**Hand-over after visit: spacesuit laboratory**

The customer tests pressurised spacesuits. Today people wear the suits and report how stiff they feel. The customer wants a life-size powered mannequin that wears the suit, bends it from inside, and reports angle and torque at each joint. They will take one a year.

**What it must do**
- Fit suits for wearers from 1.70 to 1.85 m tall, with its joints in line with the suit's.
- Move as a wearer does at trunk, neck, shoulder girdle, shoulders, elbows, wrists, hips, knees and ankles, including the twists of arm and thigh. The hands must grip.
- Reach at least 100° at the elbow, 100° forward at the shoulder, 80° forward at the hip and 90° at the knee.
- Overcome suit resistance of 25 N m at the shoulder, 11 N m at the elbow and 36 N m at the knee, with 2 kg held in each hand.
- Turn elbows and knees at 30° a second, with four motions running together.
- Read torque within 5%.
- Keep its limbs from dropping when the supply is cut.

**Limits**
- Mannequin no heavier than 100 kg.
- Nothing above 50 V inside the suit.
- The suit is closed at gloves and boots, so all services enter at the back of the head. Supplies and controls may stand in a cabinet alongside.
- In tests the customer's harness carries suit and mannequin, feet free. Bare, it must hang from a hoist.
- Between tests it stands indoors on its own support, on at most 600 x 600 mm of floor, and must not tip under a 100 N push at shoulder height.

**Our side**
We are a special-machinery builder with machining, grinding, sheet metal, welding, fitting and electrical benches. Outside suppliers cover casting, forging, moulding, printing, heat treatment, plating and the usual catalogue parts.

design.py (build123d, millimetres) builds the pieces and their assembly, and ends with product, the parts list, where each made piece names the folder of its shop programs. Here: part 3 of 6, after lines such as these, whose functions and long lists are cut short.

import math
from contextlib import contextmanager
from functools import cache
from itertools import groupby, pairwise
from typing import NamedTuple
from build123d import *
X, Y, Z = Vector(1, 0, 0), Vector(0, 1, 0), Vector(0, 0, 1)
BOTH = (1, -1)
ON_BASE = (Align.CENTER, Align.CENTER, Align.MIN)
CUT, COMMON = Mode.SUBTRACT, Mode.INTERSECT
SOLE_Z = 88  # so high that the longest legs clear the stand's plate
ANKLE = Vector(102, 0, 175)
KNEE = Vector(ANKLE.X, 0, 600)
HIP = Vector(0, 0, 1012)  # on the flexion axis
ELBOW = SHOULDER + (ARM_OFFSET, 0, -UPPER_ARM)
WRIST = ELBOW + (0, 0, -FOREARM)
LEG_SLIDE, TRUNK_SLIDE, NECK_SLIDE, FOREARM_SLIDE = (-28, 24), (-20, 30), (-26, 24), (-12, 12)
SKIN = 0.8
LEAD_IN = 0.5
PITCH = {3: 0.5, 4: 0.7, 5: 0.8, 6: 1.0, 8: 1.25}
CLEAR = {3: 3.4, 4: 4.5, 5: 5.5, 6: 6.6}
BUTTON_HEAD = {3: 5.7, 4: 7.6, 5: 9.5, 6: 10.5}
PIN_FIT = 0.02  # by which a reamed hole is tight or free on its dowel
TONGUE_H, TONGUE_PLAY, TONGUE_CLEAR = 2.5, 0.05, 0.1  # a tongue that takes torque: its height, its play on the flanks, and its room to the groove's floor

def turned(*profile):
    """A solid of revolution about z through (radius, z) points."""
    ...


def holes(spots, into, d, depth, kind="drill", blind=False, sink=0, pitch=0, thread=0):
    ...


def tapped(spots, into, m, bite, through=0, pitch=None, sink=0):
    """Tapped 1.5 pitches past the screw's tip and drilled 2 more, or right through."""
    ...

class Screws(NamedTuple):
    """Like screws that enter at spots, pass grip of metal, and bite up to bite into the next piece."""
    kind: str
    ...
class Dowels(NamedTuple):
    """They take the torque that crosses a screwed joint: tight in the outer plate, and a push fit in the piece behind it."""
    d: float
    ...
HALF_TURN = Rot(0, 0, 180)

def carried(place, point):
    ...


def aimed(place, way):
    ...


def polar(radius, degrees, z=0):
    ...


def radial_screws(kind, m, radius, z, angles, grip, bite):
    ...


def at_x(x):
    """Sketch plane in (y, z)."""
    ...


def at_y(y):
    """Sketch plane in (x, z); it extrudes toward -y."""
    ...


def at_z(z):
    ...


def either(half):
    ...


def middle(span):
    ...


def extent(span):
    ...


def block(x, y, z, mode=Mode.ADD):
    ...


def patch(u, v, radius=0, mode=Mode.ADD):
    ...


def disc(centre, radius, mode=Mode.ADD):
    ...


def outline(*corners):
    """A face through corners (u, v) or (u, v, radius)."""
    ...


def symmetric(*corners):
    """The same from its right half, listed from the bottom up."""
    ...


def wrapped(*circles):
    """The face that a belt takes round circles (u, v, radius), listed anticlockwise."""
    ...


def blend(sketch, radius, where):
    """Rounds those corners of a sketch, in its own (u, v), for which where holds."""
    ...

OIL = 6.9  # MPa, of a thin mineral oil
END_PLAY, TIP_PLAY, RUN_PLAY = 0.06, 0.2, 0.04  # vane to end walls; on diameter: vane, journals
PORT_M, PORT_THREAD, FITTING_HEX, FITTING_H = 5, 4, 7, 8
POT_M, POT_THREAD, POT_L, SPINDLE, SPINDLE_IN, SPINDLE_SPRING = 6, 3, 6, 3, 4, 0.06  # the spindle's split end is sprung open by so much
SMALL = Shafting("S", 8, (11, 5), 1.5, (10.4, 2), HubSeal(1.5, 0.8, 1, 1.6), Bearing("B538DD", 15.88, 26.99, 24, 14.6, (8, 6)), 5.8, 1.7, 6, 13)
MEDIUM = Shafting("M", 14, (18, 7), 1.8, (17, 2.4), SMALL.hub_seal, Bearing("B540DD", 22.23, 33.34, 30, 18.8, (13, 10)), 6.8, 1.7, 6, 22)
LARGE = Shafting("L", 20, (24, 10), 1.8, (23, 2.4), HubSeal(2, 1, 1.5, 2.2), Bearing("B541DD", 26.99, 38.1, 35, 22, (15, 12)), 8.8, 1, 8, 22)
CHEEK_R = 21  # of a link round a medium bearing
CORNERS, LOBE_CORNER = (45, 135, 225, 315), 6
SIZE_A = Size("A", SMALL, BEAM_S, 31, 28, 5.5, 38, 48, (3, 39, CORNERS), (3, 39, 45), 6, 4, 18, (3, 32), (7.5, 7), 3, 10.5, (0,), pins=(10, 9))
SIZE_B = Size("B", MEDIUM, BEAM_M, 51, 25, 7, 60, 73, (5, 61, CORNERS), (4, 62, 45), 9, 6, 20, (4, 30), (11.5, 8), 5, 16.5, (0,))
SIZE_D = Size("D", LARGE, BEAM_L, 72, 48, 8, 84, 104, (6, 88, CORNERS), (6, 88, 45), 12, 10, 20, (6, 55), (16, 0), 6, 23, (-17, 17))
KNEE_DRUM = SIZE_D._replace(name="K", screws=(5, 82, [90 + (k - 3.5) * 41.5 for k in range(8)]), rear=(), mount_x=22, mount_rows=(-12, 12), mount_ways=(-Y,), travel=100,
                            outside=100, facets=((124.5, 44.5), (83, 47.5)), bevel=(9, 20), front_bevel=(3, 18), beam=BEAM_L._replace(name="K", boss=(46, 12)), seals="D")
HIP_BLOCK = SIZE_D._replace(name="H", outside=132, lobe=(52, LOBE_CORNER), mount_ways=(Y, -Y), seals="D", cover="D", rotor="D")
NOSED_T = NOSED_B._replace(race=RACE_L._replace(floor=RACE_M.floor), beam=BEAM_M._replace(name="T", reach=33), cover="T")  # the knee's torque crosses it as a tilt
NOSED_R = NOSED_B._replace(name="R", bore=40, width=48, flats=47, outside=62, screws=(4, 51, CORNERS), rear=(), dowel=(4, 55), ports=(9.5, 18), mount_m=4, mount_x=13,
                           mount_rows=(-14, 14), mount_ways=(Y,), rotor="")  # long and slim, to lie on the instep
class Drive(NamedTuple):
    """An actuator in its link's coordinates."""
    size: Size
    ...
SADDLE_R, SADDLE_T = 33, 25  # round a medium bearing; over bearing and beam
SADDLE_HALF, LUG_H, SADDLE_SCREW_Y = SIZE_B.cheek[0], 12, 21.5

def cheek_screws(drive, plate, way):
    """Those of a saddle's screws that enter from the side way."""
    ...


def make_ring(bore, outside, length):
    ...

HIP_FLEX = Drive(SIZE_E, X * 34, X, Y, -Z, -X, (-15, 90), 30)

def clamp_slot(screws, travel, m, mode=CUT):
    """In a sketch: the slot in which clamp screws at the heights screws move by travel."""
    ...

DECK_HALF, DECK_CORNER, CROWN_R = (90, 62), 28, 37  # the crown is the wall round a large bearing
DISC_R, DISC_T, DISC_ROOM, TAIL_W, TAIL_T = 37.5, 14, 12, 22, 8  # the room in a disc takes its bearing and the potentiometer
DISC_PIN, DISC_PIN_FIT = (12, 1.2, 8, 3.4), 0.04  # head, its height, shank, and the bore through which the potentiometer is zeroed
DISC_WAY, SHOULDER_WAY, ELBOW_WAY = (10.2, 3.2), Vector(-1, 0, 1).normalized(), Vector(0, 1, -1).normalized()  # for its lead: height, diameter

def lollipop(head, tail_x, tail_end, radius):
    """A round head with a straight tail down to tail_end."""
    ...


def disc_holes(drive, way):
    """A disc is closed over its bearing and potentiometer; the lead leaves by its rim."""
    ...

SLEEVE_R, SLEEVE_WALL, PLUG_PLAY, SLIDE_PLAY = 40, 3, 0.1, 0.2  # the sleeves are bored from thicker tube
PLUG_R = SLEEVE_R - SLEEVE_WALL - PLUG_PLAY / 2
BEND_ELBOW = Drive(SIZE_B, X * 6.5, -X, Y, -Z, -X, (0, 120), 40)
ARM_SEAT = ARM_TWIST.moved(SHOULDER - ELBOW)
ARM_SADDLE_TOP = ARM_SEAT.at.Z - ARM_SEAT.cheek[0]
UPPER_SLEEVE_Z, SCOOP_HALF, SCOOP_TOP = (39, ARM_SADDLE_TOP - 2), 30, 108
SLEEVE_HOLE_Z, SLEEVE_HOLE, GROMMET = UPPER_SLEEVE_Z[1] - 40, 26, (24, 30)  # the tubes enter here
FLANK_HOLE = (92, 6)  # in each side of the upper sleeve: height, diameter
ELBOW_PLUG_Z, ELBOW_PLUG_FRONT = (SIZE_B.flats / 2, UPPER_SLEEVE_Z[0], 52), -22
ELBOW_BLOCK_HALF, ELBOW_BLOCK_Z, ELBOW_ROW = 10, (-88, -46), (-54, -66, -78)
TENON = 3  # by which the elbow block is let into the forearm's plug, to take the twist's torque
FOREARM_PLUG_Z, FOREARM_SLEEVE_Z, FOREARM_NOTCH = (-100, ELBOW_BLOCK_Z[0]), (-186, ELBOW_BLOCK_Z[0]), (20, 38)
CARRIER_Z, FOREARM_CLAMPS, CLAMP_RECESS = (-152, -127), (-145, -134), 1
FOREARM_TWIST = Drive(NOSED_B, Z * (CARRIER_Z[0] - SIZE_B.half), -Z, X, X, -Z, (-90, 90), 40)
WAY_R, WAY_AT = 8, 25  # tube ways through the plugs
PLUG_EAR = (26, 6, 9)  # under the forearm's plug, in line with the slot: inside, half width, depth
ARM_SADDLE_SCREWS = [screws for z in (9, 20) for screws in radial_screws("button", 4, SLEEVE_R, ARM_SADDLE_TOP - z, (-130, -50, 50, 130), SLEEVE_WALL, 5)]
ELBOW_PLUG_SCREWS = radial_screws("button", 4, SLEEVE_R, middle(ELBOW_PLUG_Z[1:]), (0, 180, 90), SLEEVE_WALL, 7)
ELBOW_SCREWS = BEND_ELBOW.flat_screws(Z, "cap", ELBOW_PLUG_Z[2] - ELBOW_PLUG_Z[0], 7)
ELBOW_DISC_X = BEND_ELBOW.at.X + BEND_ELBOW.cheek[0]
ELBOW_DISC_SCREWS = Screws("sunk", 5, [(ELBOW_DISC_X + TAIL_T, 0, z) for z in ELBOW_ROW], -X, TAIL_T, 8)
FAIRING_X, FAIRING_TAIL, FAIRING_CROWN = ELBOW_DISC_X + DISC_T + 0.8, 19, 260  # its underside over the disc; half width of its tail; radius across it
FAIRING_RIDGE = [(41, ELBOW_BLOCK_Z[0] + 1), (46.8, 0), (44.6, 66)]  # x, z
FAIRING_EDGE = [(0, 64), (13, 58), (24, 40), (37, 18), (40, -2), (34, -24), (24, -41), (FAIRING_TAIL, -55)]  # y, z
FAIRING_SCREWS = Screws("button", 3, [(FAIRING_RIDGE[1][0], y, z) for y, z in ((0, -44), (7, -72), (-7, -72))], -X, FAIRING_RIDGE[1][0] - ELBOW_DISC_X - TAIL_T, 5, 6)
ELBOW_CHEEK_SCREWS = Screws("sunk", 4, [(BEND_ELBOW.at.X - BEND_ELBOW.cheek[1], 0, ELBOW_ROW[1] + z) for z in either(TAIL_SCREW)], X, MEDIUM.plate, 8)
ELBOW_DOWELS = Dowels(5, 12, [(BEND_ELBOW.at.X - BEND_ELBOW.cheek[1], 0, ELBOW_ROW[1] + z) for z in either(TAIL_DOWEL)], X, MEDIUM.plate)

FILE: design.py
ELBOW_BLOCK_SCREWS = Screws("cap", 5, [(BEND_ELBOW.at.X + x, 0, FOREARM_PLUG_Z[0]) for x in either(5.5)], Z, extent(FOREARM_PLUG_Z) - TENON, 8)
FOREARM_PLUG_SCREWS = [screws for z, angles in ((middle(FOREARM_PLUG_Z), (*CORNERS, 180)), (FOREARM_PLUG_Z[0] - PLUG_EAR[2] / 2, (180,)))
                       for screws in radial_screws("button", 4, SLEEVE_R, z, angles, SLEEVE_WALL, 5)]
FOREARM_CLAMP_SCREWS = Screws("button", 5, [(CLAMP_RECESS - SLEEVE_R, 0, z) for z in FOREARM_CLAMPS], X, SLEEVE_WALL - CLAMP_RECESS, 9)
CARRIER_SCREWS = FOREARM_TWIST.rear_screws("cap", extent(CARRIER_Z), 6)


def make_arm_saddle():
    with BuildPart() as saddle:
        with BuildSketch(at_z(ARM_SADDLE_TOP)):
            Circle(PLUG_R)
        extrude(amount=-SADDLE_T)
        ARM_SEAT.beam_pocket(SADDLE_T, open_end=True)
        ARM_SEAT.seat()
        for screws in ARM_SADDLE_SCREWS:
            screws.threads()
    return saddle.part


def sleeve_bore(span):
    """From the top down, with a lead-in for the plug at each end."""
    r = SLEEVE_R - SLEEVE_WALL
    return [(r + LEAD_IN, span[1]), (r, span[1] - LEAD_IN), (r, span[0] + LEAD_IN), (r + LEAD_IN, span[0])]


def sleeve(span):
    add(turned(*sleeve_bore(span), *[(SLEEVE_R, z) for z in span]))


def make_grommet():
    """As it sits in the sleeve's wall."""
    with BuildPart() as grommet:
        with BuildSketch(at_z(-GROMMET[1])):
            Circle(SLEEVE_R + 1)
            Circle(SLEEVE_R - SLEEVE_WALL - 1, mode=CUT)
        extrude(amount=2 * GROMMET[1])
        with BuildSketch(at_y(2 * SLEEVE_R)):
            Circle(GROMMET[1] / 2)
            Circle(GROMMET[0] / 2, mode=CUT)
        extrude(amount=2 * SLEEVE_R, mode=COMMON)
        add(make_upper_sleeve().moved(Pos(0, 0, -SLEEVE_HOLE_Z)), mode=CUT)
    return grommet.part


def scoop():
    return symmetric((SCOOP_HALF, UPPER_SLEEVE_Z[0] - 20), (SCOOP_HALF, SCOOP_TOP, SCOOP_HALF - 2))


def make_upper_sleeve():
    with BuildPart() as tube:
        sleeve(UPPER_SLEEVE_Z)
        with BuildSketch(at_y(0)):
            add(scoop())
        extrude(amount=2 * SLEEVE_R, mode=CUT)
        holes([(0, SLEEVE_R, SLEEVE_HOLE_Z)], -Y, SLEEVE_HOLE, 2 * SLEEVE_WALL)
        for s in BOTH:
            holes([(s * SLEEVE_R, 0, FLANK_HOLE[0])], -X * s, FLANK_HOLE[1], SLEEVE_WALL + 0.5)
        for screws in ARM_SADDLE_SCREWS + ELBOW_PLUG_SCREWS:
            screws._replace(grip=SLEEVE_WALL + 0.5).clearance()
    return tube.part


def make_elbow_plug():
    with BuildPart() as plug:
        with BuildSketch(at_z(ELBOW_PLUG_Z[1])):
            Circle(PLUG_R)
            patch(either(SLEEVE_R), (-SLEEVE_R, ELBOW_PLUG_FRONT), mode=CUT)
            disc((-19, 19), WAY_R, CUT)
        extrude(amount=extent(ELBOW_PLUG_Z[1:]))
        with BuildSketch(at_z(ELBOW_PLUG_Z[0])):
            patch((BEND_ELBOW.at.X - 15, BEND_ELBOW.at.X + 15), (ELBOW_PLUG_FRONT, -ELBOW_PLUG_FRONT), 3)
        extrude(amount=extent(ELBOW_PLUG_Z))
        ELBOW_SCREWS.clearance()
        for screws in ELBOW_PLUG_SCREWS:
            screws.threads()
    return plug.part


def make_elbow_disc(faired=True):
    with BuildPart() as plate:
        with BuildSketch(at_x(ELBOW_DISC_X)):
            add(lollipop(DISC_R, 0, ELBOW_BLOCK_Z[0] + 1, 16))
        extrude(amount=DISC_T)
        with BuildSketch(at_x(ELBOW_DISC_X + TAIL_T)):  # the tail is thinner
            patch(either(DISC_R + 1), (ELBOW_BLOCK_Z[0], 0))
            Circle(DISC_R, mode=CUT)
        extrude(amount=DISC_T, mode=CUT)
        disc_holes(BEND_ELBOW, ELBOW_WAY)
        ELBOW_DISC_SCREWS.clearance()
        if faired:
            FAIRING_SCREWS.threads(through=TAIL_T)
    return plate.part


def make_elbow_fairing():
    """On the left elbow only: it covers the disc and its tail, and swings over the upper sleeve."""
    foot, top = FAIRING_RIDGE[0][1], FAIRING_RIDGE[-1][1]
    with BuildPart() as crown:
        with BuildSketch(Plane.XZ):
            with BuildLine():
                ThreePointArc(*FAIRING_RIDGE)
                Polyline(FAIRING_RIDGE[-1], (0, top), (0, foot), FAIRING_RIDGE[0])
            make_face()
        revolve(axis=Axis((FAIRING_RIDGE[1][0] - FAIRING_CROWN, 0, 0), Z))
    with BuildPart() as fairing:
        with BuildSketch(at_x(FAIRING_X)):
            with BuildLine():
                edge = [*[(-y, z) for y, z in FAIRING_EDGE[:0:-1]], *FAIRING_EDGE]
                Spline(*edge)
                Line(edge[-1], edge[0])
            make_face()
        extrude(amount=DISC_T)
        with BuildSketch(at_x(ELBOW_DISC_X + TAIL_T)):
            patch(either(FAIRING_TAIL), (foot, -DISC_R + 1), 2)
            Circle(DISC_R + 0.5, mode=CUT)
        extrude(amount=DISC_T)
        add(crown.part, mode=COMMON)
        holes([X * FAIRING_X], X, DISC_PIN[0] + 2, DISC_T)
        FAIRING_SCREWS.clearance()
    return fairing.part


def make_elbow_cheek():
    with BuildPart() as cheek:
        with BuildSketch(at_x(BEND_ELBOW.at.X - BEND_ELBOW.cheek[1])):
            add(wrapped((0, 0, CHEEK_R), (0, ELBOW_ROW[-1], 9)))
        extrude(amount=MEDIUM.plate)
        BEND_ELBOW.seat()
        ELBOW_CHEEK_SCREWS.clearance()
        ELBOW_DOWELS.tight()
    return cheek.part


def make_elbow_block():
    with BuildPart() as post:
        block([BEND_ELBOW.at.X + x for x in either(BEND_ELBOW.cheek[0])], either(ELBOW_BLOCK_HALF - TONGUE_PLAY / 2), (ELBOW_BLOCK_Z[0] - TENON, ELBOW_BLOCK_Z[1]))
        for screws in (ELBOW_DISC_SCREWS, ELBOW_CHEEK_SCREWS, ELBOW_BLOCK_SCREWS):
            screws.threads()
        ELBOW_DOWELS.free()
    return post.part


def make_forearm_plug():
    with BuildPart() as plug:
        with BuildSketch(at_z(FOREARM_PLUG_Z[0])):
            Circle(PLUG_R)
            with Locations(*[(0, y) for y in either(WAY_AT - 1)]):
                Circle(WAY_R + 1, mode=CUT)
        extrude(amount=extent(FOREARM_PLUG_Z))
        with BuildSketch(at_z(FOREARM_PLUG_Z[0])):
            Circle(PLUG_R)
            patch((-SLEEVE_R, -PLUG_EAR[0]), either(PLUG_EAR[1]), 2, COMMON)
        extrude(amount=-PLUG_EAR[2])
        with BuildSketch(at_z(FOREARM_PLUG_Z[1])):
            patch((BEND_ELBOW.at.X - BEND_ELBOW.cheek[0] - 5, 2 * PLUG_R), either(ELBOW_BLOCK_HALF), 4.5)
        extrude(amount=-TENON, mode=CUT)
        ELBOW_BLOCK_SCREWS.clearance()
        for screws in FOREARM_PLUG_SCREWS:
            screws.threads()
    return plug.part


def forearm_notch():
    return symmetric((FOREARM_NOTCH[0], FOREARM_SLEEVE_Z[0] - 20), (FOREARM_NOTCH[0], FOREARM_SLEEVE_Z[0] + FOREARM_NOTCH[1], 12))


def make_forearm_sleeve():
    with BuildPart() as tube:
        sleeve(FOREARM_SLEEVE_Z)
        with BuildSketch(at_x(0)):
            add(forearm_notch())
        extrude(amount=2 * SLEEVE_R, mode=CUT)
        with BuildSketch(at_x(0)):
            clamp_slot(FOREARM_CLAMPS, FOREARM_SLIDE, 5, Mode.ADD)
        extrude(amount=-2 * SLEEVE_R, mode=CUT)
        with BuildSketch(at_x(CLAMP_RECESS - SLEEVE_R)):  # a flat seat for the clamp screws' heads
            clamp_slot(FOREARM_CLAMPS, FOREARM_SLIDE, BUTTON_HEAD[5] + 1, Mode.ADD)
        extrude(amount=-SLEEVE_WALL, mode=CUT)
        for screws in FOREARM_PLUG_SCREWS:
            screws._replace(grip=SLEEVE_WALL + 0.5).clearance()
    return tube.part


def make_carrier():
    """Slides in the forearm's sleeve and carries the twist actuator."""
    with BuildPart() as carrier:
        with BuildSketch(at_z(CARRIER_Z[0])):
            Circle(SLEEVE_R - SLEEVE_WALL - SLIDE_PLAY / 2)
            with Locations(*[polar(PLUG_R - 2, a) for a in (-90, 0, 90)]):
                Circle(WAY_R + 2, mode=CUT)
        extrude(amount=extent(CARRIER_Z))
        FOREARM_TWIST.boss_room(extent(CARRIER_Z))
        CARRIER_SCREWS.clearance()
        FOREARM_CLAMP_SCREWS.threads()
    return carrier.part


# ---------------------------------------------------------------- hand, about the wrist; the palm faces -x
BEND_WRIST = Drive(SIZE_A, Vector(), Y, X, Z, Y, (-50, 50), 40, inverted=True)
WRIST_CHEEK_R = 16.5
PALM_HALF, PALM_Y, PALM_Z, PALM_PLATE_T = 14, (-26.5, 37), (-71, -SIZE_A.flats / 2), 1.5
KNUCKLE, KNUCKLE_D, KNUCKLE_FLAT, KNUCKLE_BUSH, LUG_HALF, LUG_W = Vector(0, 0, -86), 6, 2.2, 8, 7, 3.5
FINGER_Y, FINGER_W, FINGER_R, FINGER_T = [-34.5 + 19.5 * k for k in range(4)], 15.5, (11.5, 13, 11), 2  # half width at knuckle, tie and tip
FINGERS, FINGER_L = ("index", "middle", "ring", "little"), (54, 68, 68, 54)
TIE_AT, PIN_D, PIN_L = 24, 3, 16
TIP_R, TIP_HUB_W, TIP_WEB, TIP_FLANGE, TIP_STEP, TIP_W = 8.5, 11, 5, 10, 12, 18
TIP_OUTLINE = [(-TIP_FLANGE, 0), (-TIP_FLANGE, -13, 4), (-17, -27, 2), (-9, -40, 2), (2, -40, 2), (13, -24, 2), (TIP_FLANGE, -13, 4), (TIP_FLANGE, 0)]  # x, z, radius
PALM_SLITS, PALM_SLIT = (-19, -8), (1.5, -52)  # in the palm's plate: y; width, top
CORD_HOLE, CORD_SCREW, PINCHED = (2, -10), (3, 8), 0.7  # through the tip's web: diameter, height; two set screws pinch the cords there
PULLEY_D, PULLEY_ROOT = 17, 12.6
PULLEY = (11, [(-4.6, -2.6), (2.6, 4.6)])  # width, grooves
INDEX_PULLEY, INDEX_PULLEY_Y = (3, [(-1.5, 1)]), -30.4  # it sits beside the piston rod, and the finger's plate is its second flange
CORD_LANES, INDEX_LANES = (-3.6, 3.2), (-0.55, 0.3)  # where the curling and the return cord come onto a pulley, from its middle
ANCHOR = (5.5, 1.2, 5)  # the tendons are set in resin: x, hole, depth
GRIP, TIP_RATIO = (0, 80), 0.75
CRANK_R, CRANK_T, ROD_PIN = 7, 4, 2
LINK_L, LINK_R, LINK_T, LINK_PLAY = 14, 2.8, 1.5, 0.1
CYLINDER_X, CYLINDER_Y, CYLINDER_Z, LINK_SLOT = (-PALM_HALF, 15), (-47, PALM_Y[0]), (-72, -20), (4, -64)  # the slot: half width, top
OUTER_LUG_Y = (CYLINDER_Y[0], CYLINDER_Y[0] + LUG_W)
PISTON_AT, PISTON_D, ROD_D, ROD_END_D, PISTON_BORE_L = Vector(6.5, -36, 0), 10, 6, 4, 30.5
CRANK_Y, CRANK_SLANT = PISTON_AT.Y - CRANK_T / 2, extent(GRIP) / 2  # above the level, with the hand open
STROKE = 2 * CRANK_R * math.sin(math.radians(CRANK_SLANT))
PLUG_DRILLED, SEAL_CONE = 12.5, 30  # past the upper port, which would cut the seal; degrees of the cones that lead the rings in
SEAL_LEADS = [(PLUG_DRILLED, PISTON_D + 1), (PISTON_BORE_L, ROD_D + 1)]  # depth, mouth
PISTON_TOP = 35  # above the rod's pin
PLUG_M, PLUG_THREAD = 12, 5
GRIP_FORCE = OIL * math.pi * PISTON_D ** 2 / 4
CYLINDER_PORTS = [Vector(PISTON_AT.X, CYLINDER_Y[0], z) for z in (-29.5, -48.3)]
THUMB_AT, THUMB_W, THUMB_R, THUMB_PIN = Vector(-28, -15.5, -41), 12, 7.5, 7.5  # its root; across its blocks; half width of a link; from a pivot to its pin
THUMB_L, THUMB_SLANT = 34, 10  # from the root to the second pivot, and degrees down
THUMB_OUTLINE = [(11, 5, 2), (-12, 7.5, 6), (-27, -1, 2), (-25, -9, 2), (-9, -7.5, 6), (11, -5, 2)]  # of its tip, about that pivot
THUMB_DISC_Y, THUMB_DISC_R, THUMB_DISC_X = -11.5, 15, (-PALM_HALF - PALM_PLATE_T - 3.5, -PALM_HALF - PALM_PLATE_T)
THUMB_JOINTS = [(THUMB_AT, -X), (THUMB_AT + aimed(Rot(0, -THUMB_SLANT, 0), -X) * THUMB_L, aimed(Rot(0, -THUMB_SLANT, 0), X))]  # each pivot, and the way to its pin
WRIST_SCREWS = BEND_WRIST.flat_screws(-Z, "cap", 6)
WRIST_DOWELS = SIZE_A.flat_dowels(X).moved(BEND_WRIST.place)
CYLINDER_SCREWS = Screws("cap", 3, [(-7, CYLINDER_Y[0], z) for z in (-28, -64)], Y, extent(CYLINDER_Y), 5, 3.5)
PALM_PLATE_SCREWS = Screws("button", 3, [(-PALM_HALF - PALM_PLATE_T, y, z) for y, z in ((11, -30), (29, -30), (29, -63), (11, -63), (-13.5, -64))], X, PALM_PLATE_T, 4.5)
THUMB_BASE_SCREWS = Screws("cap", 3, [(THUMB_DISC_X[0], THUMB_DISC_Y + 1.5, THUMB_AT.Z + z) for z in either(11)], X, PALM_PLATE_T + extent(THUMB_DISC_X), 5)
THUMB_SCREWS = [Screws("button", 3, [pivot - Y * s * (THUMB_W / 2 + FINGER_T) for pivot, _ in THUMB_JOINTS], Y * s, FINGER_T, 4) for s in BOTH]


def grip_linkage(closed):
    """About the knuckle: the crank's pin, the piston's pin, and how far the links lean."""
    crank = carried(Rot(0, closed - CRANK_SLANT, 0), X * CRANK_R) + Y * PISTON_AT.Y
    lean = math.asin((PISTON_AT.X - crank.X) / LINK_L)
    return crank, PISTON_AT + Z * (crank.Z + LINK_L * math.cos(lean)), math.degrees(lean)


def tendon_anchors(finger):
    """About the wrist: where a finger's two cords are fixed, the one that curls its tip first."""
    if finger == 0:
        return [Vector(s * ANCHOR[0], INDEX_PULLEY_Y + lane, z) for s, lane, z in zip(BOTH, INDEX_LANES, (LINK_SLOT[1], CYLINDER_Z[0]))]
    return [Vector(s * ANCHOR[0], FINGER_Y[finger] + lane, PALM_Z[0]) for s, lane in zip(BOTH, CORD_LANES)]

def make_wrist_cheek():
    twist = FOREARM_TWIST.moved(ELBOW - WRIST)
    top, x = twist.at.Z - twist.cheek[1], SADDLE_SCREW_Y + 3.5
    with BuildPart() as cheek:
        with BuildSketch(at_y(BEND_WRIST.cheek[1])):
            add(wrapped((0, 0, WRIST_CHEEK_R), *[(s * x, z, 2) for s, z in ((1, top - LUG_H + 2), (1, top - 2), (-1, top - 2), (-1, top - LUG_H + 2))]))
        extrude(amount=SMALL.plate)
        BEND_WRIST.seat()
        cheek_screws(twist, SMALL.plate, Y).clearance()
    return cheek.part


def make_palm():
    lugs = [(y + 19.5 / 2 - LUG_W / 2, y + 19.5 / 2 + LUG_W / 2) for y in FINGER_Y]
    lugs[-1] = (lugs[-1][0], PALM_Y[1])
    with BuildPart() as palm:
        with BuildSketch(at_x(0)) as shape:
            patch(PALM_Y, (KNUCKLE.Z - LUG_HALF, PALM_Z[1]))
            for left, right in zip(lugs, lugs[1:]):
                patch((left[1], right[0]), (2 * KNUCKLE.Z, PALM_Z[0]), 4.5, CUT)
            blend(shape, 10, lambda u, v: u > PALM_Y[1] - 1 and v > PALM_Z[1] - 1)
        extrude(amount=PALM_HALF, both=True)
        for s in BOTH:
            block(sorted((s * LUG_HALF, s * 2 * PALM_HALF)), either(50), (2 * KNUCKLE.Z, PALM_Z[0]), CUT)
            with BuildSketch(at_x(s * LUG_HALF)):  # channel to the wrist screws
                patch(either(4.5), (2 * KNUCKLE.Z, PALM_Z[1] - WRIST_SCREWS.grip), 1.5)
            extrude(amount=s * PALM_HALF, mode=CUT)
        holes([KNUCKLE + Y * PALM_Y[0]], Y, KNUCKLE_BUSH, LUG_W, "ream")
        holes([KNUCKLE + Y * PALM_Y[0]], Y, KNUCKLE_D + 0.05, lugs[-2][1] - PALM_Y[0], "ream")
        tapped([KNUCKLE + Y * PALM_Y[1]], -Y, POT_M, 0, through=extent(lugs[-1]))
        holes([spot for finger in (1, 2, 3) for spot in tendon_anchors(finger)], Z, *ANCHOR[1:], blind=True)
        WRIST_SCREWS.clearance()
        WRIST_DOWELS.tight(blind=True)
        for screws in (CYLINDER_SCREWS, PALM_PLATE_SCREWS, THUMB_BASE_SCREWS):
            screws.threads()
    return palm.part


def make_palm_plate():
    with BuildPart() as plate:
        with BuildSketch(at_x(-PALM_HALF)):
            add(outline((PALM_Y[0], PALM_Z[0], 1), (PALM_Y[1], PALM_Z[0], 1), (PALM_Y[1], PALM_Z[1], 10), (PALM_Y[0], PALM_Z[1], 1)))
            with Locations((11, -46), (24, -46), (1, -62)):
                Circle(3, mode=CUT)
            with Locations(*[(y, PALM_Z[0]) for y in PALM_SLITS]):
                SlotOverall(2 * (PALM_SLIT[1] - PALM_Z[0]), PALM_SLIT[0], rotation=90, mode=CUT)
        extrude(amount=-PALM_PLATE_T)
        PALM_PLATE_SCREWS.clearance()
        THUMB_BASE_SCREWS.moved(X * extent(THUMB_DISC_X))._replace(grip=PALM_PLATE_T).clearance()
    return plate.part


def make_grip_cylinder():
    """A stepped bore: pressure on top closes the hand, and pressure on the step opens it, with two thirds of the force.

    Its lug carries the knuckle shaft outboard of the crank.
    """
    top = PISTON_AT + Z * CYLINDER_Z[1]
    with BuildPart() as cylinder:
        block(CYLINDER_X, CYLINDER_Y, CYLINDER_Z)
        with BuildSketch(at_y(OUTER_LUG_Y[1])) as lug:
            disc((0, KNUCKLE.Z), LUG_HALF)
            patch(either(LUG_HALF), (KNUCKLE.Z, CYLINDER_Z[0]))
            patch(CYLINDER_X, CYLINDER_Z)
            blend(lug, 4.5, lambda u, v: abs(abs(u) - LUG_HALF) < 0.01 and abs(v - CYLINDER_Z[0]) < 0.01)
        extrude(amount=LUG_W)
        with BuildSketch(at_y(OUTER_LUG_Y[1])):
            patch([PISTON_AT.X + x for x in either(LINK_SLOT[0])], (KNUCKLE.Z, LINK_SLOT[1]), 3)
        extrude(amount=-extent(CYLINDER_Y), mode=CUT)
        holes([KNUCKLE + Y * OUTER_LUG_Y[0]], Y, KNUCKLE_BUSH, LUG_W, "ream")
        holes(tendon_anchors(0), Z, *ANCHOR[1:], blind=True)
        holes([top - Z * PISTON_BORE_L], -Z, ROD_D + 0.05, CYLINDER_Z[1] - PISTON_BORE_L - LINK_SLOT[1] + 1, "ream")
        holes([top], -Z, PISTON_D + 0.05, PISTON_BORE_L, "seat", True)
        holes([top], -Z, PLUG_M, PLUG_DRILLED, "tap", True, pitch=1, thread=PLUG_THREAD + 2)
        for depth, mouth in SEAL_LEADS:
            with Locations(top - Z * depth):
                add(turned((0, 0), (mouth / 2, 0), (0, -mouth / 2 / math.tan(math.radians(SEAL_CONE)))), mode=CUT)
        holes(CYLINDER_PORTS, Y, PORT_M, PISTON_AT.Y - CYLINDER_Y[0] - 3, "tap", pitch=PITCH[PORT_M], thread=PORT_THREAD + 0.5)
        CYLINDER_SCREWS.clearance()
    return cylinder.part


PISTON_RINGS = [(PISTON_TOP - 3, 7.6, 1.5), (15, 4.4, 1)]  # height, groove diameter, cord


def piston_profile():
    rows = [(ROD_END_D / 2 - 0.3, -3), (ROD_END_D / 2, -2.7), (ROD_END_D / 2, 6), (ROD_D / 2 - 0.3, 6), (ROD_D / 2, 6.3)]
    return rows + [(ROD_D / 2, PISTON_TOP - 6), (PISTON_D / 2, PISTON_TOP - 6), (PISTON_D / 2, PISTON_TOP - 0.3), (PISTON_D / 2 - 0.3, PISTON_TOP)]


def make_piston():
    profile = piston_profile()
    with BuildPart() as piston:
        add(turned((0, profile[0][1]), *profile, (0, PISTON_TOP)))
        for z, groove, cord in PISTON_RINGS:
            with Locations((0, 0, z - 0.7 * cord)):
                add(make_ring(groove, 2 * PISTON_D, 1.4 * cord), mode=CUT)
        holes([-Y * ROD_END_D / 2], Y, ROD_PIN + RUN_PLAY, ROD_END_D, "ream")
    return piston.part


def make_screw_plug(m):
    with BuildPart() as plug:
        add(turned((0, -PLUG_THREAD), (m / 2, -PLUG_THREAD), (m / 2, 0), (m / 2 + 1.5, 0), (m / 2 + 1.5, 2), (0, 2)))
        with BuildSketch(at_z(2)):
            RegularPolygon(2.5, 6, major_radius=False)
        extrude(amount=-4, mode=CUT)
    return plug.part


def make_grip_link():
    """About the piston's pin. One lies each side of the rod and the crank, so that both pins are in double shear."""
    with BuildPart() as link:
        with BuildSketch(at_y(0)):
            with Locations((0, -LINK_L / 2)):
                SlotCenterToCenter(LINK_L, 2 * LINK_R, rotation=90)
        extrude(amount=LINK_T / 2, both=True)
        holes([(0, -LINK_T / 2, z) for z in (0, -LINK_L)], Y, ROD_PIN - PIN_FIT, LINK_T, "ream")
    return link.part


def make_grip_crank():
    """About the knuckle. The links turn it; its gauged tail drives the index finger by its tie pin, and that the others by the shaft's flat."""
    pin = polar(CRANK_R, CRANK_SLANT)
    with BuildPart() as crank:
        with BuildSketch(at_y(CRANK_T)):
            add(wrapped((0, 0, 5.5), (pin.X, pin.Y, 3)))
            patch(either(3), (-TIE_AT, 0))
            disc((0, -TIE_AT), 4)
        extrude(amount=CRANK_T)
        holes([Vector()], Y, KNUCKLE_D + 0.05, CRANK_T, "ream")
        holes([(pin.X, 0, pin.Y)], Y, ROD_PIN + RUN_PLAY, CRANK_T, "ream")
        holes([-Z * TIE_AT], Y, PIN_D + PIN_FIT, CRANK_T, "ream")
    return crank.part


KNUCKLE_Y = (OUTER_LUG_Y[0], FINGER_Y[-1] + FINGER_W / 2)


def knuckle_section(play=0):
    """Its flat is at +y."""
    with BuildSketch() as section:
        Circle((KNUCKLE_D + play) / 2)
        patch(either(KNUCKLE_D), (KNUCKLE_FLAT + play / 2, KNUCKLE_D), mode=CUT)
    return section.face()


def make_knuckle_shaft():
    """It slides through the fingers' plates; the flat faces away from the piston's load."""
    with BuildPart() as shaft:
        Cylinder(KNUCKLE_D / 2, extent(KNUCKLE_Y), align=ON_BASE)
        chamfer(shaft.edges().filter_by(GeomType.CIRCLE), 0.3)
        block(either(KNUCKLE_D), (KNUCKLE_FLAT, KNUCKLE_D), (0, extent(KNUCKLE_Y)), CUT)
        holes([Z * extent(KNUCKLE_Y)], -Z, SPINDLE, SPINDLE_IN, "ream", True)
    return shaft.part


def make_finger_plate(length):
    with BuildPart() as plate:
        with BuildSketch(at_y(0)):
            knuckle, tie, tip = ((0, -z, r) for z, r in zip((0, TIE_AT, length), FINGER_R))
            add(wrapped(knuckle, tie, tip, tie))
        extrude(amount=FINGER_T / 2, both=True)
        extrude(at_y(0) * knuckle_section(RUN_PLAY), amount=FINGER_T, both=True, mode=CUT)
        holes([(0, -FINGER_T / 2, -z) for z in (TIE_AT, length)], Y, PIN_D - PIN_FIT, FINGER_T, "ream")
    return plate.part


def make_pulley(width, grooves):
    with BuildPart() as pulley:
        Cylinder(PULLEY_D / 2, width)
        with Locations(*[(0, 0, groove[0]) for groove in grooves]):
            add(make_ring(PULLEY_ROOT, 2 * PULLEY_D, extent(grooves[0])), mode=CUT)
        holes([Z * width / 2], -Z, KNUCKLE_D + 0.2, width)
    return pulley.part


def make_fingertip():
    """Its hub is two drums, flanged by a web between them and by the finger's plates. The cords wrap them, pass through the web, and are pulled taut and pinched."""
    with BuildPart() as tip:
        with BuildSketch(at_y(0)):
            add(outline(*TIP_OUTLINE))
            patch(either(TIP_FLANGE), (-TIP_STEP, 0), mode=CUT)
        extrude(amount=TIP_W / 2, both=True)
        with BuildSketch(at_y(0)):
            add(outline(*TIP_OUTLINE))
            Circle(TIP_FLANGE)
        extrude(amount=TIP_WEB / 2, both=True)
        with BuildSketch(at_y(0)):
            Circle(TIP_R)
        extrude(amount=TIP_HUB_W / 2, both=True)
        holes([-Y * TIP_HUB_W / 2], Y, PIN_D + 0.05, TIP_HUB_W, "ream")
        holes([(0, -TIP_WEB / 2, CORD_HOLE[1])], Y, CORD_HOLE[0], TIP_WEB)
        tapped([(-TIP_FLANGE, 0, CORD_HOLE[1])], X, CORD_SCREW[0], 0, through=2 * TIP_FLANGE)
    return tip.part


def thumb_holes(joint):
    """Through a block of the thumb: the thread for its two pivot screws, and the hole for the pin that sets its angle."""
    pivot, way = THUMB_JOINTS[joint]
    tapped([pivot - Y * THUMB_W / 2], Y, THUMB_SCREWS[0].m, 0, through=THUMB_W)
    holes([pivot + way * THUMB_PIN - Y * THUMB_W / 2], Y, PIN_D + PIN_FIT, THUMB_W, "ream")


def make_thumb_base():
    with BuildPart() as base:
        with BuildSketch(at_x(THUMB_DISC_X[0])):
            disc((THUMB_DISC_Y, THUMB_AT.Z), THUMB_DISC_R)
        extrude(amount=extent(THUMB_DISC_X))
        with BuildSketch(at_x(THUMB_DISC_X[0])):
            patch([THUMB_AT.Y + y for y in either(THUMB_W / 2)], [THUMB_AT.Z + z for z in either(THUMB_R - 1)], 1)
        extrude(amount=THUMB_AT.X - THUMB_PIN - 4 - THUMB_DISC_X[0])
        THUMB_BASE_SCREWS._replace(grip=extent(THUMB_DISC_X)).clearance()
        thumb_holes(0)
    return base.part


def make_thumb_link():
    """One lies each side of the base and the tip. The thumb is not driven: pins set its two joints, and the fingers close against it."""
    with BuildPart() as link:
        with BuildSketch(at_y(0)):
            add(wrapped(*[(pivot.X, pivot.Z, THUMB_R) for pivot, _ in THUMB_JOINTS]))
        extrude(amount=FINGER_T / 2, both=True)
        for pivot, way in THUMB_JOINTS:
            face = Vector(pivot.X, -FINGER_T / 2, pivot.Z)
            holes([face], Y, CLEAR[THUMB_SCREWS[0].m], FINGER_T)
            holes([face + way * THUMB_PIN], Y, PIN_D - PIN_FIT, FINGER_T, "ream")
    return link.part


def make_thumb_tip():
    with BuildPart() as tip:
        with BuildSketch(Plane(THUMB_JOINTS[1][0], x_dir=THUMB_JOINTS[1][1], z_dir=-Y)):
            add(outline(*THUMB_OUTLINE))
        extrude(amount=THUMB_W / 2, both=True)
        thumb_holes(1)
    return tip.part


# ---------------------------------------------------------------- hip, about the flexion axis
HIP_SADDLE_X = (HIP_FLEX.at.X + HIP_FLEX.cheek[0], HIP_FLEX.at.X + HIP_FLEX.cheek[0] + SADDLE_T)
HIP_ABDUCTION = Drive(HIP_BLOCK, Vector(HIP_SADDLE_X[1] + SIZE_D.flats / 2, 0, -17), Y, Z, aimed(Rot(0, -20, 0), -Z), -Y, (0, 40), 30, fitting="Long tube fitting")
HIP_HALF, HIP_SADDLE_BOTTOM, HIP_CAP_T = 44, -59, 8
FORK_T, FORK_GAP, FORK_ROOT = 12, 29, HIP_SADDLE_X[1] + 11  # the cap reaches round the bearing's crown: thickness, half the gap, where it thins
HIP_TOP = HIP_ABDUCTION.at.Z + SIZE_D.flats / 2
THIGH_CAP_Z, THIGH_CAP_HALF = (-115, -102), 30
THIGH_TWIST = Drive(NOSED_T, Vector(KNEE.X, 0, THIGH_CAP_Z[0] - SIZE_B.half), -Z, X, Y, -Z, (-30, 30), 30)
RIB_T = 12
TOP_RIB_Z, HIP_RIB_Z, HIP_RIB_INSIDE, HIP_RIB_END = -154, -61, 71, 45
HIP_CHEEK_R, DOG_LEG, HIP_FOOT_HALF, HIP_TIE_D = 23, (139, -78, 19), 21, 12
THIGH_CONE = (725, 65, 3.7)  # inside of the upper shell: height, radius there, slope in degrees
HIP_CAP_SCREWS = [HIP_ABDUCTION.flat_screws(Z, "sunk", HIP_CAP_T),
                  Screws("sunk", 5, [(middle(HIP_SADDLE_X) + x, y, HIP_TOP + FORK_T) for x in either(6) for y in either(36.5)], -Z, FORK_T, 10)]
HIP_STRAP_HALF, HIP_STRAP_END = 30, HIP_ABDUCTION.at.X - SIZE_D.mount_x + 10
HIP_STRAP_SCREWS = [Screws("sunk", 6, [(x, y, HIP_SADDLE_BOTTOM - HIP_CAP_T) for y in either(half)], Z, HIP_CAP_T, bite) for x, half, bite in (
    (HIP_ABDUCTION.at.X - SIZE_D.mount_x, SIZE_D.mount_rows[1], SIZE_D.mount_m), (middle(HIP_SADDLE_X), 22, 10))]
HIP_CHEEK_SCREWS = Screws("cap", 6, [(KNEE.X + x, HIP_ABDUCTION.cheek[1], middle(THIGH_CAP_Z)) for x in either(5.5)], -Y, LARGE.plate, 10)
HIP_DOWELS = Dowels(6, 16, [(KNEE.X + x, HIP_ABDUCTION.cheek[1], middle(THIGH_CAP_Z)) for x in either(15)], -Y, LARGE.plate)
HIP_TIE_SCREWS = Screws("cap", 6, [(DOG_LEG[0] - x, HIP_ABDUCTION.cheek[1], DOG_LEG[1] - z) for x, z in ((0, 0), (20, 6))], -Y, LARGE.plate, 10)
THIGH_TWIST_SCREWS = THIGH_TWIST.rear_screws("cap", extent(THIGH_CAP_Z))
TOP_RIB_SCREWS = Screws("sunk", 4, [(KNEE.X + x, middle(HIP_ABDUCTION.cheek), TOP_RIB_Z) for x in either(13)], Z, RIB_T, 8)
HIP_RIB_SCREWS = Screws("cap", 4, [(x, -80, HIP_RIB_Z + RIB_T / 2) for x in (125, 149)], Y, 80 - HIP_ABDUCTION.cheek[1], 8, 25)
HIP_FLIP = Pos(KNEE.X, 0, 0) * HALF_TURN * Pos(-KNEE.X, 0, 0)  # about the thigh
SHELL_FACETS, UPPER_SHELL_SEAM, SEAM_SCREW = 12, -75, 4.5  # the screws' distance from the seam


def thigh_cone(z):
    """Inside radius of the upper shell at a height above the floor."""
    return THIGH_CONE[1] + (z - THIGH_CONE[0]) * math.tan(math.radians(THIGH_CONE[2]))


def skin_screws(radius, z, angles, slope=0):
    """Small screws through the skin, square to it."""
    outward = [aimed(Rot(0, 0, a) * Rot(0, slope, 0), X) for a in angles]
    return [Screws("button", 3, [polar(radius, a, z) + out * SKIN], -out, SKIN, 5.2) for a, out in zip(angles, outward)]


def thigh_skin(rib_z, angles, sides):
    """On the flats of the upper shell, and beside its seam."""
    z = rib_z + RIB_T / 2
    seam, *flats = skin_screws(thigh_cone(HIP.Z + z), z, (UPPER_SHELL_SEAM, *angles), THIGH_CONE[2])
    return flats + [seam.moved(polar(s * SEAM_SCREW, UPPER_SHELL_SEAM + 90)) for s in sides]


TOP_RIB_SKIN, HIP_RIB_SKIN = thigh_skin(TOP_RIB_Z, (-135, -15, 45, 105, 165), BOTH), thigh_skin(HIP_RIB_Z, (-15, 15), (-1,))


def make_hip_saddle():
    with BuildPart() as saddle:
        with BuildSketch(at_x(HIP_SADDLE_X[0])):
            add(symmetric((HIP_HALF, HIP_SADDLE_BOTTOM, 14), (HIP_HALF, HIP_TOP)))
            Circle(CROWN_R)
        extrude(amount=extent(HIP_SADDLE_X))
        HIP_FLEX.beam_pocket(extent(HIP_SADDLE_X))
        HIP_FLEX.lead_groove(extent(HIP_SADDLE_X))
        HIP_FLEX.seat()
        HIP_CAP_SCREWS[1].threads()
        HIP_STRAP_SCREWS[1].threads()
    return saddle.part


def make_hip_cap():
    end = HIP_ABDUCTION.at.X + SIZE_D.mount_x + 12
    with BuildPart() as cap:
        with BuildSketch(at_z(HIP_TOP)):
            add(outline((HIP_SADDLE_X[0], -HIP_HALF, 2), (end, -HIP_HALF, 14), (end, HIP_HALF, 14), (HIP_SADDLE_X[0], HIP_HALF, 2)))
            patch((0, HIP_SADDLE_X[1] + 2), either(FORK_GAP), 4.5, CUT)
        extrude(amount=FORK_T)
        block((FORK_ROOT, end), either(HIP_HALF), (HIP_TOP + HIP_CAP_T, HIP_TOP + FORK_T), CUT)
        HIP_ABDUCTION.fitting_room(HIP_CAP_T)
        for screws in HIP_CAP_SCREWS:
            screws.clearance()
    return cap.part


def make_hip_strap():
    """Ties the foot of the abduction actuator to the saddle, so that cap and strap take its torque as a push and a pull."""
    with BuildPart() as strap:
        with BuildSketch(at_z(HIP_SADDLE_BOTTOM)):
            patch((HIP_SADDLE_X[0], HIP_STRAP_END), either(HIP_STRAP_HALF), 4)
        extrude(amount=-HIP_CAP_T)
        for screws in HIP_STRAP_SCREWS:
            screws.clearance()
    return strap.part


def make_hip_cheek():
    """The dog-leg plate in front of and behind each hip."""
    pivot = (HIP_ABDUCTION.at.X, HIP_ABDUCTION.at.Z, HIP_CHEEK_R)
    with BuildPart() as cheek:
        with BuildSketch(at_y(HIP_ABDUCTION.cheek[1])):
            add(wrapped(pivot, (DOG_LEG[0] - 18, DOG_LEG[1] + 8, 12), DOG_LEG))
            add(wrapped((KNEE.X, middle(THIGH_CAP_Z), HIP_FOOT_HALF), DOG_LEG))
            patch((KNEE.X - HIP_FOOT_HALF, KNEE.X + HIP_FOOT_HALF), (TOP_RIB_Z + RIB_T, middle(THIGH_CAP_Z)))
        extrude(amount=LARGE.plate)
        HIP_ABDUCTION.seat()
        HIP_CHEEK_SCREWS.clearance()
        HIP_TIE_SCREWS.clearance()
        HIP_DOWELS.tight()
        TOP_RIB_SCREWS.threads()
        HIP_RIB_SCREWS.moved(Y * sum(HIP_ABDUCTION.cheek)).threads(through=LARGE.plate)
    return cheek.part


def make_thigh_cap():
    with BuildPart() as cap:
        block((KNEE.X - THIGH_CAP_HALF, KNEE.X + THIGH_CAP_HALF), either(HIP_ABDUCTION.cheek[0]), THIGH_CAP_Z)
        THIGH_TWIST.boss_room(extent(THIGH_CAP_Z))
        THIGH_TWIST_SCREWS.clearance()
        for turn in (Pos(), HIP_FLIP):
            HIP_CHEEK_SCREWS.moved(turn).threads()
            HIP_DOWELS.moved(turn).free()
    return cap.part


def tapered_rim(z, below, above):
    add(turned((0, z), (below, z), (above, z + RIB_T), (0, z + RIB_T)), mode=COMMON)


def make_top_rib():
    """About the thigh."""
    below, above = (thigh_cone(HIP.Z + TOP_RIB_Z + z) for z in (0, RIB_T))
    with BuildPart() as rib:
        with BuildSketch(at_z(TOP_RIB_Z)):
            Circle(above + 1)
            RectangleRounded(118, SIZE_B.flats + 1, 9, mode=CUT)  # round the twist actuator, with room for tubes each side
        extrude(amount=RIB_T)
        tapered_rim(TOP_RIB_Z, below, above)
        for screws in TOP_RIB_SCREWS.moved(-X * KNEE.X).both_sides():
            screws.clearance()
        for screws in TOP_RIB_SKIN:
            screws.threads()
    return rib.part


def make_hip_rib():
    """About the thigh: the part rib round the outside of the hip."""
    below, above = (thigh_cone(HIP.Z + HIP_RIB_Z + z) for z in (0, RIB_T))
    with BuildPart() as rib:
        with BuildSketch(at_z(HIP_RIB_Z)) as shape:
            Circle(above + 1)
            Circle(HIP_RIB_INSIDE, mode=CUT)
            add(outline((8, 0), (8, -2 * above), (2 * above, -2 * above), tuple(polar(3 * above, HIP_RIB_END))[:2]), mode=COMMON)
            patch((8, HIP_RIB_INSIDE), (-above, -HIP_ABDUCTION.cheek[1]))
            blend(shape, 4, lambda u, v: 8 < u < HIP_RIB_INSIDE - 1 and abs(v + HIP_ABDUCTION.cheek[1]) < 0.01)
        extrude(amount=RIB_T)
        tapered_rim(HIP_RIB_Z, below, above)
        HIP_RIB_SCREWS.moved(-X * KNEE.X).clearance()
        for screws in HIP_RIB_SKIN:
            screws.threads()
    return rib.part


# ---------------------------------------------------------------- thigh and shank, about the knee
BEND_KNEE = Drive(KNEE_DRUM, Vector(), X, Z, -Z, X, (0, KNEE_DRUM.travel), 40, fitting="Tall tube fitting")
INNER_X, OUTER_X, INNER_HALF, OUTER_HALF = (25, BEND_KNEE.cheek[0]), BEND_KNEE.cheek, 19, 18.5
THIGH_SEAT = THIGH_TWIST.moved(HIP - KNEE)
THIGH_SADDLE_Z, THIGH_SADDLE_Y = (214, *[THIGH_SEAT.at.Z - z for z in THIGH_SEAT.cheek[::-1]]), (-38, 42)  # foot, the shoulder that the bars stand under, top
THIGH_BAR_END, THIGH_CLAMPS, THIGH_SLIDE_TOP = 106, (140, 168), 184
KNEE_BLOCK_Z, KNEE_CHEEK_R = (SIZE_D.flats / 2, 62), 24
SHANK_TIE_Z, SHANK_BAR_END, SHANK_CLAMPS, SHANK_SLIDE_Z = (-80, -51), -180, (-145, -120), (-250, -110)
# A tongue on each inner bar runs in a groove of the outer one and takes the leg's torque
LEG_TONGUE, THIGH_TONGUE, SHANK_TONGUE = 12, (THIGH_BAR_END, THIGH_SLIDE_TOP - 2), (SHANK_BAR_END, SHANK_SLIDE_Z[1] - 2)
CALF_LUG = 27  # the calf ribs are screwed to lugs, so that no hole enters the shank bar's edges
ANKLE_CAP_Z = (ANKLE.Z - KNEE.Z + SIZE_B.flats / 2, ANKLE.Z - KNEE.Z + SIZE_B.flats / 2 + 7)
SHIN_T, SHIN_TOP, SHIN_FOOT = 20, -222, 15
SPACER_D, BAR_SCREW_Y, BAR_DOWEL_Y, RIB_SCREW_SEAT = 16, 11, 12.5, 39
SHANK_CONE = (395, 57.5, 9.5)  # inside of the lowest shell: height, radius there, slope in degrees
THIGH_BAR_SCREWS = Screws("sunk", 5, [(OUTER_X[1], y, THIGH_SADDLE_Z[0] + 7) for y in either(BAR_SCREW_Y)], -X, LARGE.plate, 10)
THIGH_BAR_DOWELS = Dowels(6, 14, [(OUTER_X[1], y, THIGH_SADDLE_Z[1] - 7) for y in either(BAR_DOWEL_Y)], -X, LARGE.plate)
THIGH_CLAMP_SCREWS = [Screws("button", 6, [(OUTER_X[1], 0, THIGH_CLAMPS[0])], -X, OUTER_X[1] - INNER_X[0], 9),
                      Screws("button", 6, [(OUTER_X[1], 0, THIGH_CLAMPS[1])], -X, LARGE.plate - TONGUE_H, extent(INNER_X) + TONGUE_H)]
KNEE_BLOCK_SCREWS = Screws("sunk", 6, [(INNER_X[1], 0, middle(KNEE_BLOCK_Z))], -X, extent(INNER_X), 12)
KNEE_DOWELS = Dowels(6, 16, [(INNER_X[1], y, middle(KNEE_BLOCK_Z)) for y in either(BAR_DOWEL_Y)], -X, extent(INNER_X))
KNEE_SCREWS = BEND_KNEE.flat_screws(Z, "cap", extent(KNEE_BLOCK_Z), 6)
SHANK_TIE_SCREWS = Screws("sunk", 6, [(OUTER_X[1], 0, middle(SHANK_TIE_Z))], -X, LARGE.plate, 10)  # with the dowels, on the bar's neutral axis
SHANK_TIE_DOWELS = Dowels(6, 16, [(OUTER_X[1], 0, middle(SHANK_TIE_Z) + z) for z in either(10)], -X, LARGE.plate)
SHANK_CLAMP_SCREWS = THIGH_CLAMP_SCREWS[1]._replace(spots=[(OUTER_X[1], 0, z) for z in SHANK_CLAMPS])
SHIN_SCREWS = Screws("sunk", 5, [(INNER_X[1], 0, z) for z in (-229, -243)], -X, extent(INNER_X), 10)
ANKLE_CAP_SCREWS = Screws("sunk", 5, [(x, 0, ANKLE_CAP_Z[0]) for x in either(8)], Z, extent(ANKLE_CAP_Z), 9)


def shank_cone(z):
    return SHANK_CONE[1] + (z - SHANK_CONE[0]) * math.tan(math.radians(SHANK_CONE[2]))


class Rib(NamedTuple):
    """A hoop that carries the skin; two screws hold it to the front edges of a pair of bars."""
    z: float  # middle
    outside: float
    inside: float
    on_outer: bool
    skin: tuple = ()  # where the skin is screwed on, degrees
    back: float = 0  # a part rib ends here
    slope: float = 0

    @property
    def edge(self):
        return CALF_LUG if self.on_outer else INNER_HALF

    @property
    def screws(self):
        x, bite = (middle(OUTER_X), 6) if self.on_outer else (middle(INNER_X), 10)
        return Screws("cap", 4, [(s * x, -self.outside, 0) for s in BOTH], Y, self.outside - self.edge, bite, self.outside - RIB_SCREW_SEAT)

    def skin_screws(self):
        return skin_screws(self.outside, 0, self.skin, self.slope)


THIGH_RIB = Rib(middle(THIGH_CLAMPS), 60, 49, False, (-90,))  # it moves with the clamp screws, and so never covers them
KNEE_RIB = Rib(77, 62, 50, False, (-90, 0, 180))
CALF_RIBS = [Rib(z, 60, 51, True, (-90, -170, -10), 25) for z in (-47, -76)]
SHANK_RIB = Rib(-175, 57.5, 48, False)
SHIN_RIB = Rib(-215, shank_cone(KNEE.Z - 215), 45, False, (-90, 0, 180), slope=SHANK_CONE[2])


def make_rib(rib):
    x, corner = (OUTER_X[0] + 0.3, 3.2) if rib.on_outer else (INNER_X[0] - 2, 4.5)
    flare = RIB_T / 2 * math.tan(math.radians(rib.slope))
    with BuildPart() as hoop:
        with BuildSketch(at_z(-RIB_T / 2)):
            Circle(rib.outside + 2 * flare)
            with BuildSketch(mode=CUT) as window:
                Circle(rib.inside)
                for s in BOTH:
                    patch(sorted((s * x, s * rib.outside)), (-rib.outside, -rib.edge), mode=CUT)
                blend(window, corner, lambda u, v: v < 1 - rib.edge and abs(math.hypot(u, v) - rib.inside) < 0.01 and abs(u) > 1)
            if rib.back:
                patch(either(rib.outside), (rib.back, rib.outside), mode=CUT)
        extrude(amount=RIB_T)
        if flare:
            tapered_rim(-RIB_T / 2, rib.outside - flare, rib.outside + flare)
        rib.screws.clearance()
        for screws in rib.skin_screws():
            screws.threads()
    return hoop.part


def make_thigh_saddle():
    foot, shoulder, top = THIGH_SADDLE_Z
    with BuildPart() as saddle:
        with BuildSketch(at_z(foot)):
            add(symmetric((14, THIGH_SADDLE_Y[0], 14), (OUTER_X[1], -INNER_HALF, 4), (OUTER_X[1], INNER_HALF, 4), (14, THIGH_SADDLE_Y[1], 10)))
        extrude(amount=top - foot)
        for s in BOTH:
            block(sorted((s * OUTER_X[0], s * 2 * OUTER_X[1])), THIGH_SADDLE_Y, (foot, shoulder), CUT)
        THIGH_SEAT.beam_pocket(shoulder - foot, open_end=True)
        THIGH_SEAT.seat()
        for screws, dowels in zip(THIGH_BAR_SCREWS.both_sides(), THIGH_BAR_DOWELS.both_sides()):
            screws.threads(through=extent(INNER_X) + 5)
            dowels.free()
    return saddle.part


def tongue(span):
    """On the outer face of an inner bar."""
    extrude(at_x(INNER_X[1]) * symmetric(*[((LEG_TONGUE - TONGUE_PLAY) / 2, z, 4) for z in span]), amount=TONGUE_H)


def tongue_groove(span):
    """In the inner face of an outer bar, open at its lower end."""
    ends = (span[0] - LEG_TONGUE, span[1] - LEG_SLIDE[0] + 1)
    extrude(at_x(OUTER_X[0]) * symmetric(*[(LEG_TONGUE / 2, z, 4.5) for z in ends]), amount=TONGUE_H + TONGUE_CLEAR, mode=CUT)


def make_thigh_bar():
    with BuildPart() as bar:
        with BuildSketch(at_x(OUTER_X[0])):
            patch(either(OUTER_HALF), (THIGH_BAR_END, THIGH_SADDLE_Z[1]), 2)
            clamp_slot(THIGH_CLAMPS, (-LEG_SLIDE[1], -LEG_SLIDE[0]), 6)
        extrude(amount=LARGE.plate)
        tongue_groove(THIGH_TONGUE)
        THIGH_BAR_SCREWS.clearance()
        THIGH_BAR_DOWELS.tight()
    return bar.part


def rib_threads(ribs):
    """In both edges of a bar, so that it serves on either side."""
    for rib in ribs:
        for s in BOTH:
            tapped([(rib.screws.spots[0][0], -s * rib.edge, rib.z)], Y * s, rib.screws.m, rib.screws.bite)


def make_thigh_slide():
    with BuildPart() as bar:
        with BuildSketch(at_x(INNER_X[0])):
            patch(either(INNER_HALF), (KNEE_BLOCK_Z[0] + 1, THIGH_SLIDE_TOP), 2)
        extrude(amount=extent(INNER_X))
        tongue(THIGH_TONGUE)
        KNEE_BLOCK_SCREWS.clearance()
        KNEE_DOWELS.tight()
        holes([(INNER_X[1] + TONGUE_H, 0, THIGH_CLAMPS[0])], -X, CLEAR[6], extent(INNER_X) + TONGUE_H)
        THIGH_CLAMP_SCREWS[1].threads(through=extent(INNER_X) + TONGUE_H)
        rib_threads([KNEE_RIB, THIGH_RIB])
    return bar.part


def make_knee_block():
    with BuildPart() as seat:
        with BuildSketch(at_z(KNEE_BLOCK_Z[0])):
            RectangleRounded(2 * INNER_X[0], 64, 5)
            SlotOverall(2 * SIZE_D.ports[0] + 13, 13, rotation=90, mode=CUT)
        extrude(amount=extent(KNEE_BLOCK_Z))
        KNEE_SCREWS.clearance()
        for screws, dowels in zip(KNEE_BLOCK_SCREWS.both_sides(), KNEE_DOWELS.both_sides()):
            screws.threads()
            dowels.free()
    return seat.part


def make_shank_bar():
    with BuildPart() as bar:
        with BuildSketch(at_x(OUTER_X[0])) as shape:
            Circle(KNEE_CHEEK_R)
            patch(either(OUTER_HALF), (SHANK_BAR_END, 0))
            blend(shape, 12, lambda u, v: -KNEE_CHEEK_R < v < -1 and abs(u) > 1)
            for rib in CALF_RIBS:
                patch(either(CALF_LUG), [rib.z + z for z in either(RIB_T / 2)], 1)
            blend(shape, 6.5, lambda u, v: SHANK_BAR_END < v < -KNEE_CHEEK_R - 10 and abs(abs(u) - OUTER_HALF) < 0.01)
            clamp_slot(SHANK_CLAMPS, (-LEG_SLIDE[1], -LEG_SLIDE[0]), 6)
        extrude(amount=LARGE.plate)
        tongue_groove(SHANK_TONGUE)
        BEND_KNEE.seat()
        SHANK_TIE_SCREWS.clearance()
        SHANK_TIE_DOWELS.tight()
        rib_threads(CALF_RIBS)
    return bar.part


def make_shank_tie():
    with BuildPart() as tie:
        with BuildSketch(at_z(SHANK_TIE_Z[0])):
            Rectangle(2 * OUTER_X[0], 2 * OUTER_HALF - 1)
            SlotOverall(30, 22, mode=CUT)
        extrude(amount=extent(SHANK_TIE_Z))
        for screws, dowels in zip(SHANK_TIE_SCREWS.both_sides(), SHANK_TIE_DOWELS.both_sides()):
            screws.threads()
            dowels.free()
    return tie.part


def make_shank_slide():
    with BuildPart() as bar:
        with BuildSketch(at_x(INNER_X[0])):
            patch(either(INNER_HALF), SHANK_SLIDE_Z, 2)
        extrude(amount=extent(INNER_X))
        tongue(SHANK_TONGUE)
        SHIN_SCREWS.clearance()
        SHANK_CLAMP_SCREWS.threads(through=extent(INNER_X) + TONGUE_H)
        rib_threads([SHANK_RIB, SHIN_RIB])
    return bar.part


def make_shin():
    with BuildPart() as shin:
        with BuildSketch(at_y(0)):
            add(symmetric((SHIN_FOOT, ANKLE_CAP_Z[1]), (SHIN_FOOT, ANKLE_CAP_Z[1] + 30, 60), (INNER_X[0], SHANK_SLIDE_Z[0] - 4), (INNER_X[0], SHIN_TOP, 2)))
            add(wrapped((0, SHANK_SLIDE_Z[0] - 24, 11), (0, ANKLE_CAP_Z[1] + 44, 6.5)), mode=CUT)
        extrude(amount=SHIN_T / 2, both=True)
        ANKLE_CAP_SCREWS.threads()
        for screws in SHIN_SCREWS.both_sides():
            screws.threads()
    return shin.part


def make_ankle_cap():
    with BuildPart() as cap:
        with BuildSketch(at_z(ANKLE_CAP_Z[0])):
            RectangleRounded(2 * SHIN_FOOT + 2, 48, 6)
        extrude(amount=extent(ANKLE_CAP_Z))
        ANKLE_CAP_SCREWS.clearance()
        PITCH_SCREWS.clearance()
    return cap.part


# ---------------------------------------------------------------- foot, about the ankle from the side
SOLE_T, FOOT_HALF, TOE_Y, HEEL_Y, CAP_H, CAP_ROUND = 7, 32, (-172, -130), (28, 70), 22, 10

PLINTH = SADDLE_R + 1 - NOSED_R.flats / 2  # under the roll actuator, so that its saddle turns clear of the sole
SOLE_TOP = SOLE_Z + SOLE_T + 1 - ANKLE.Z
ANKLE_PITCH = Drive(SIZE_B, Vector(), X, Y, Vector(0, -1, -1).normalized(), -X, (-30, 30), 30)
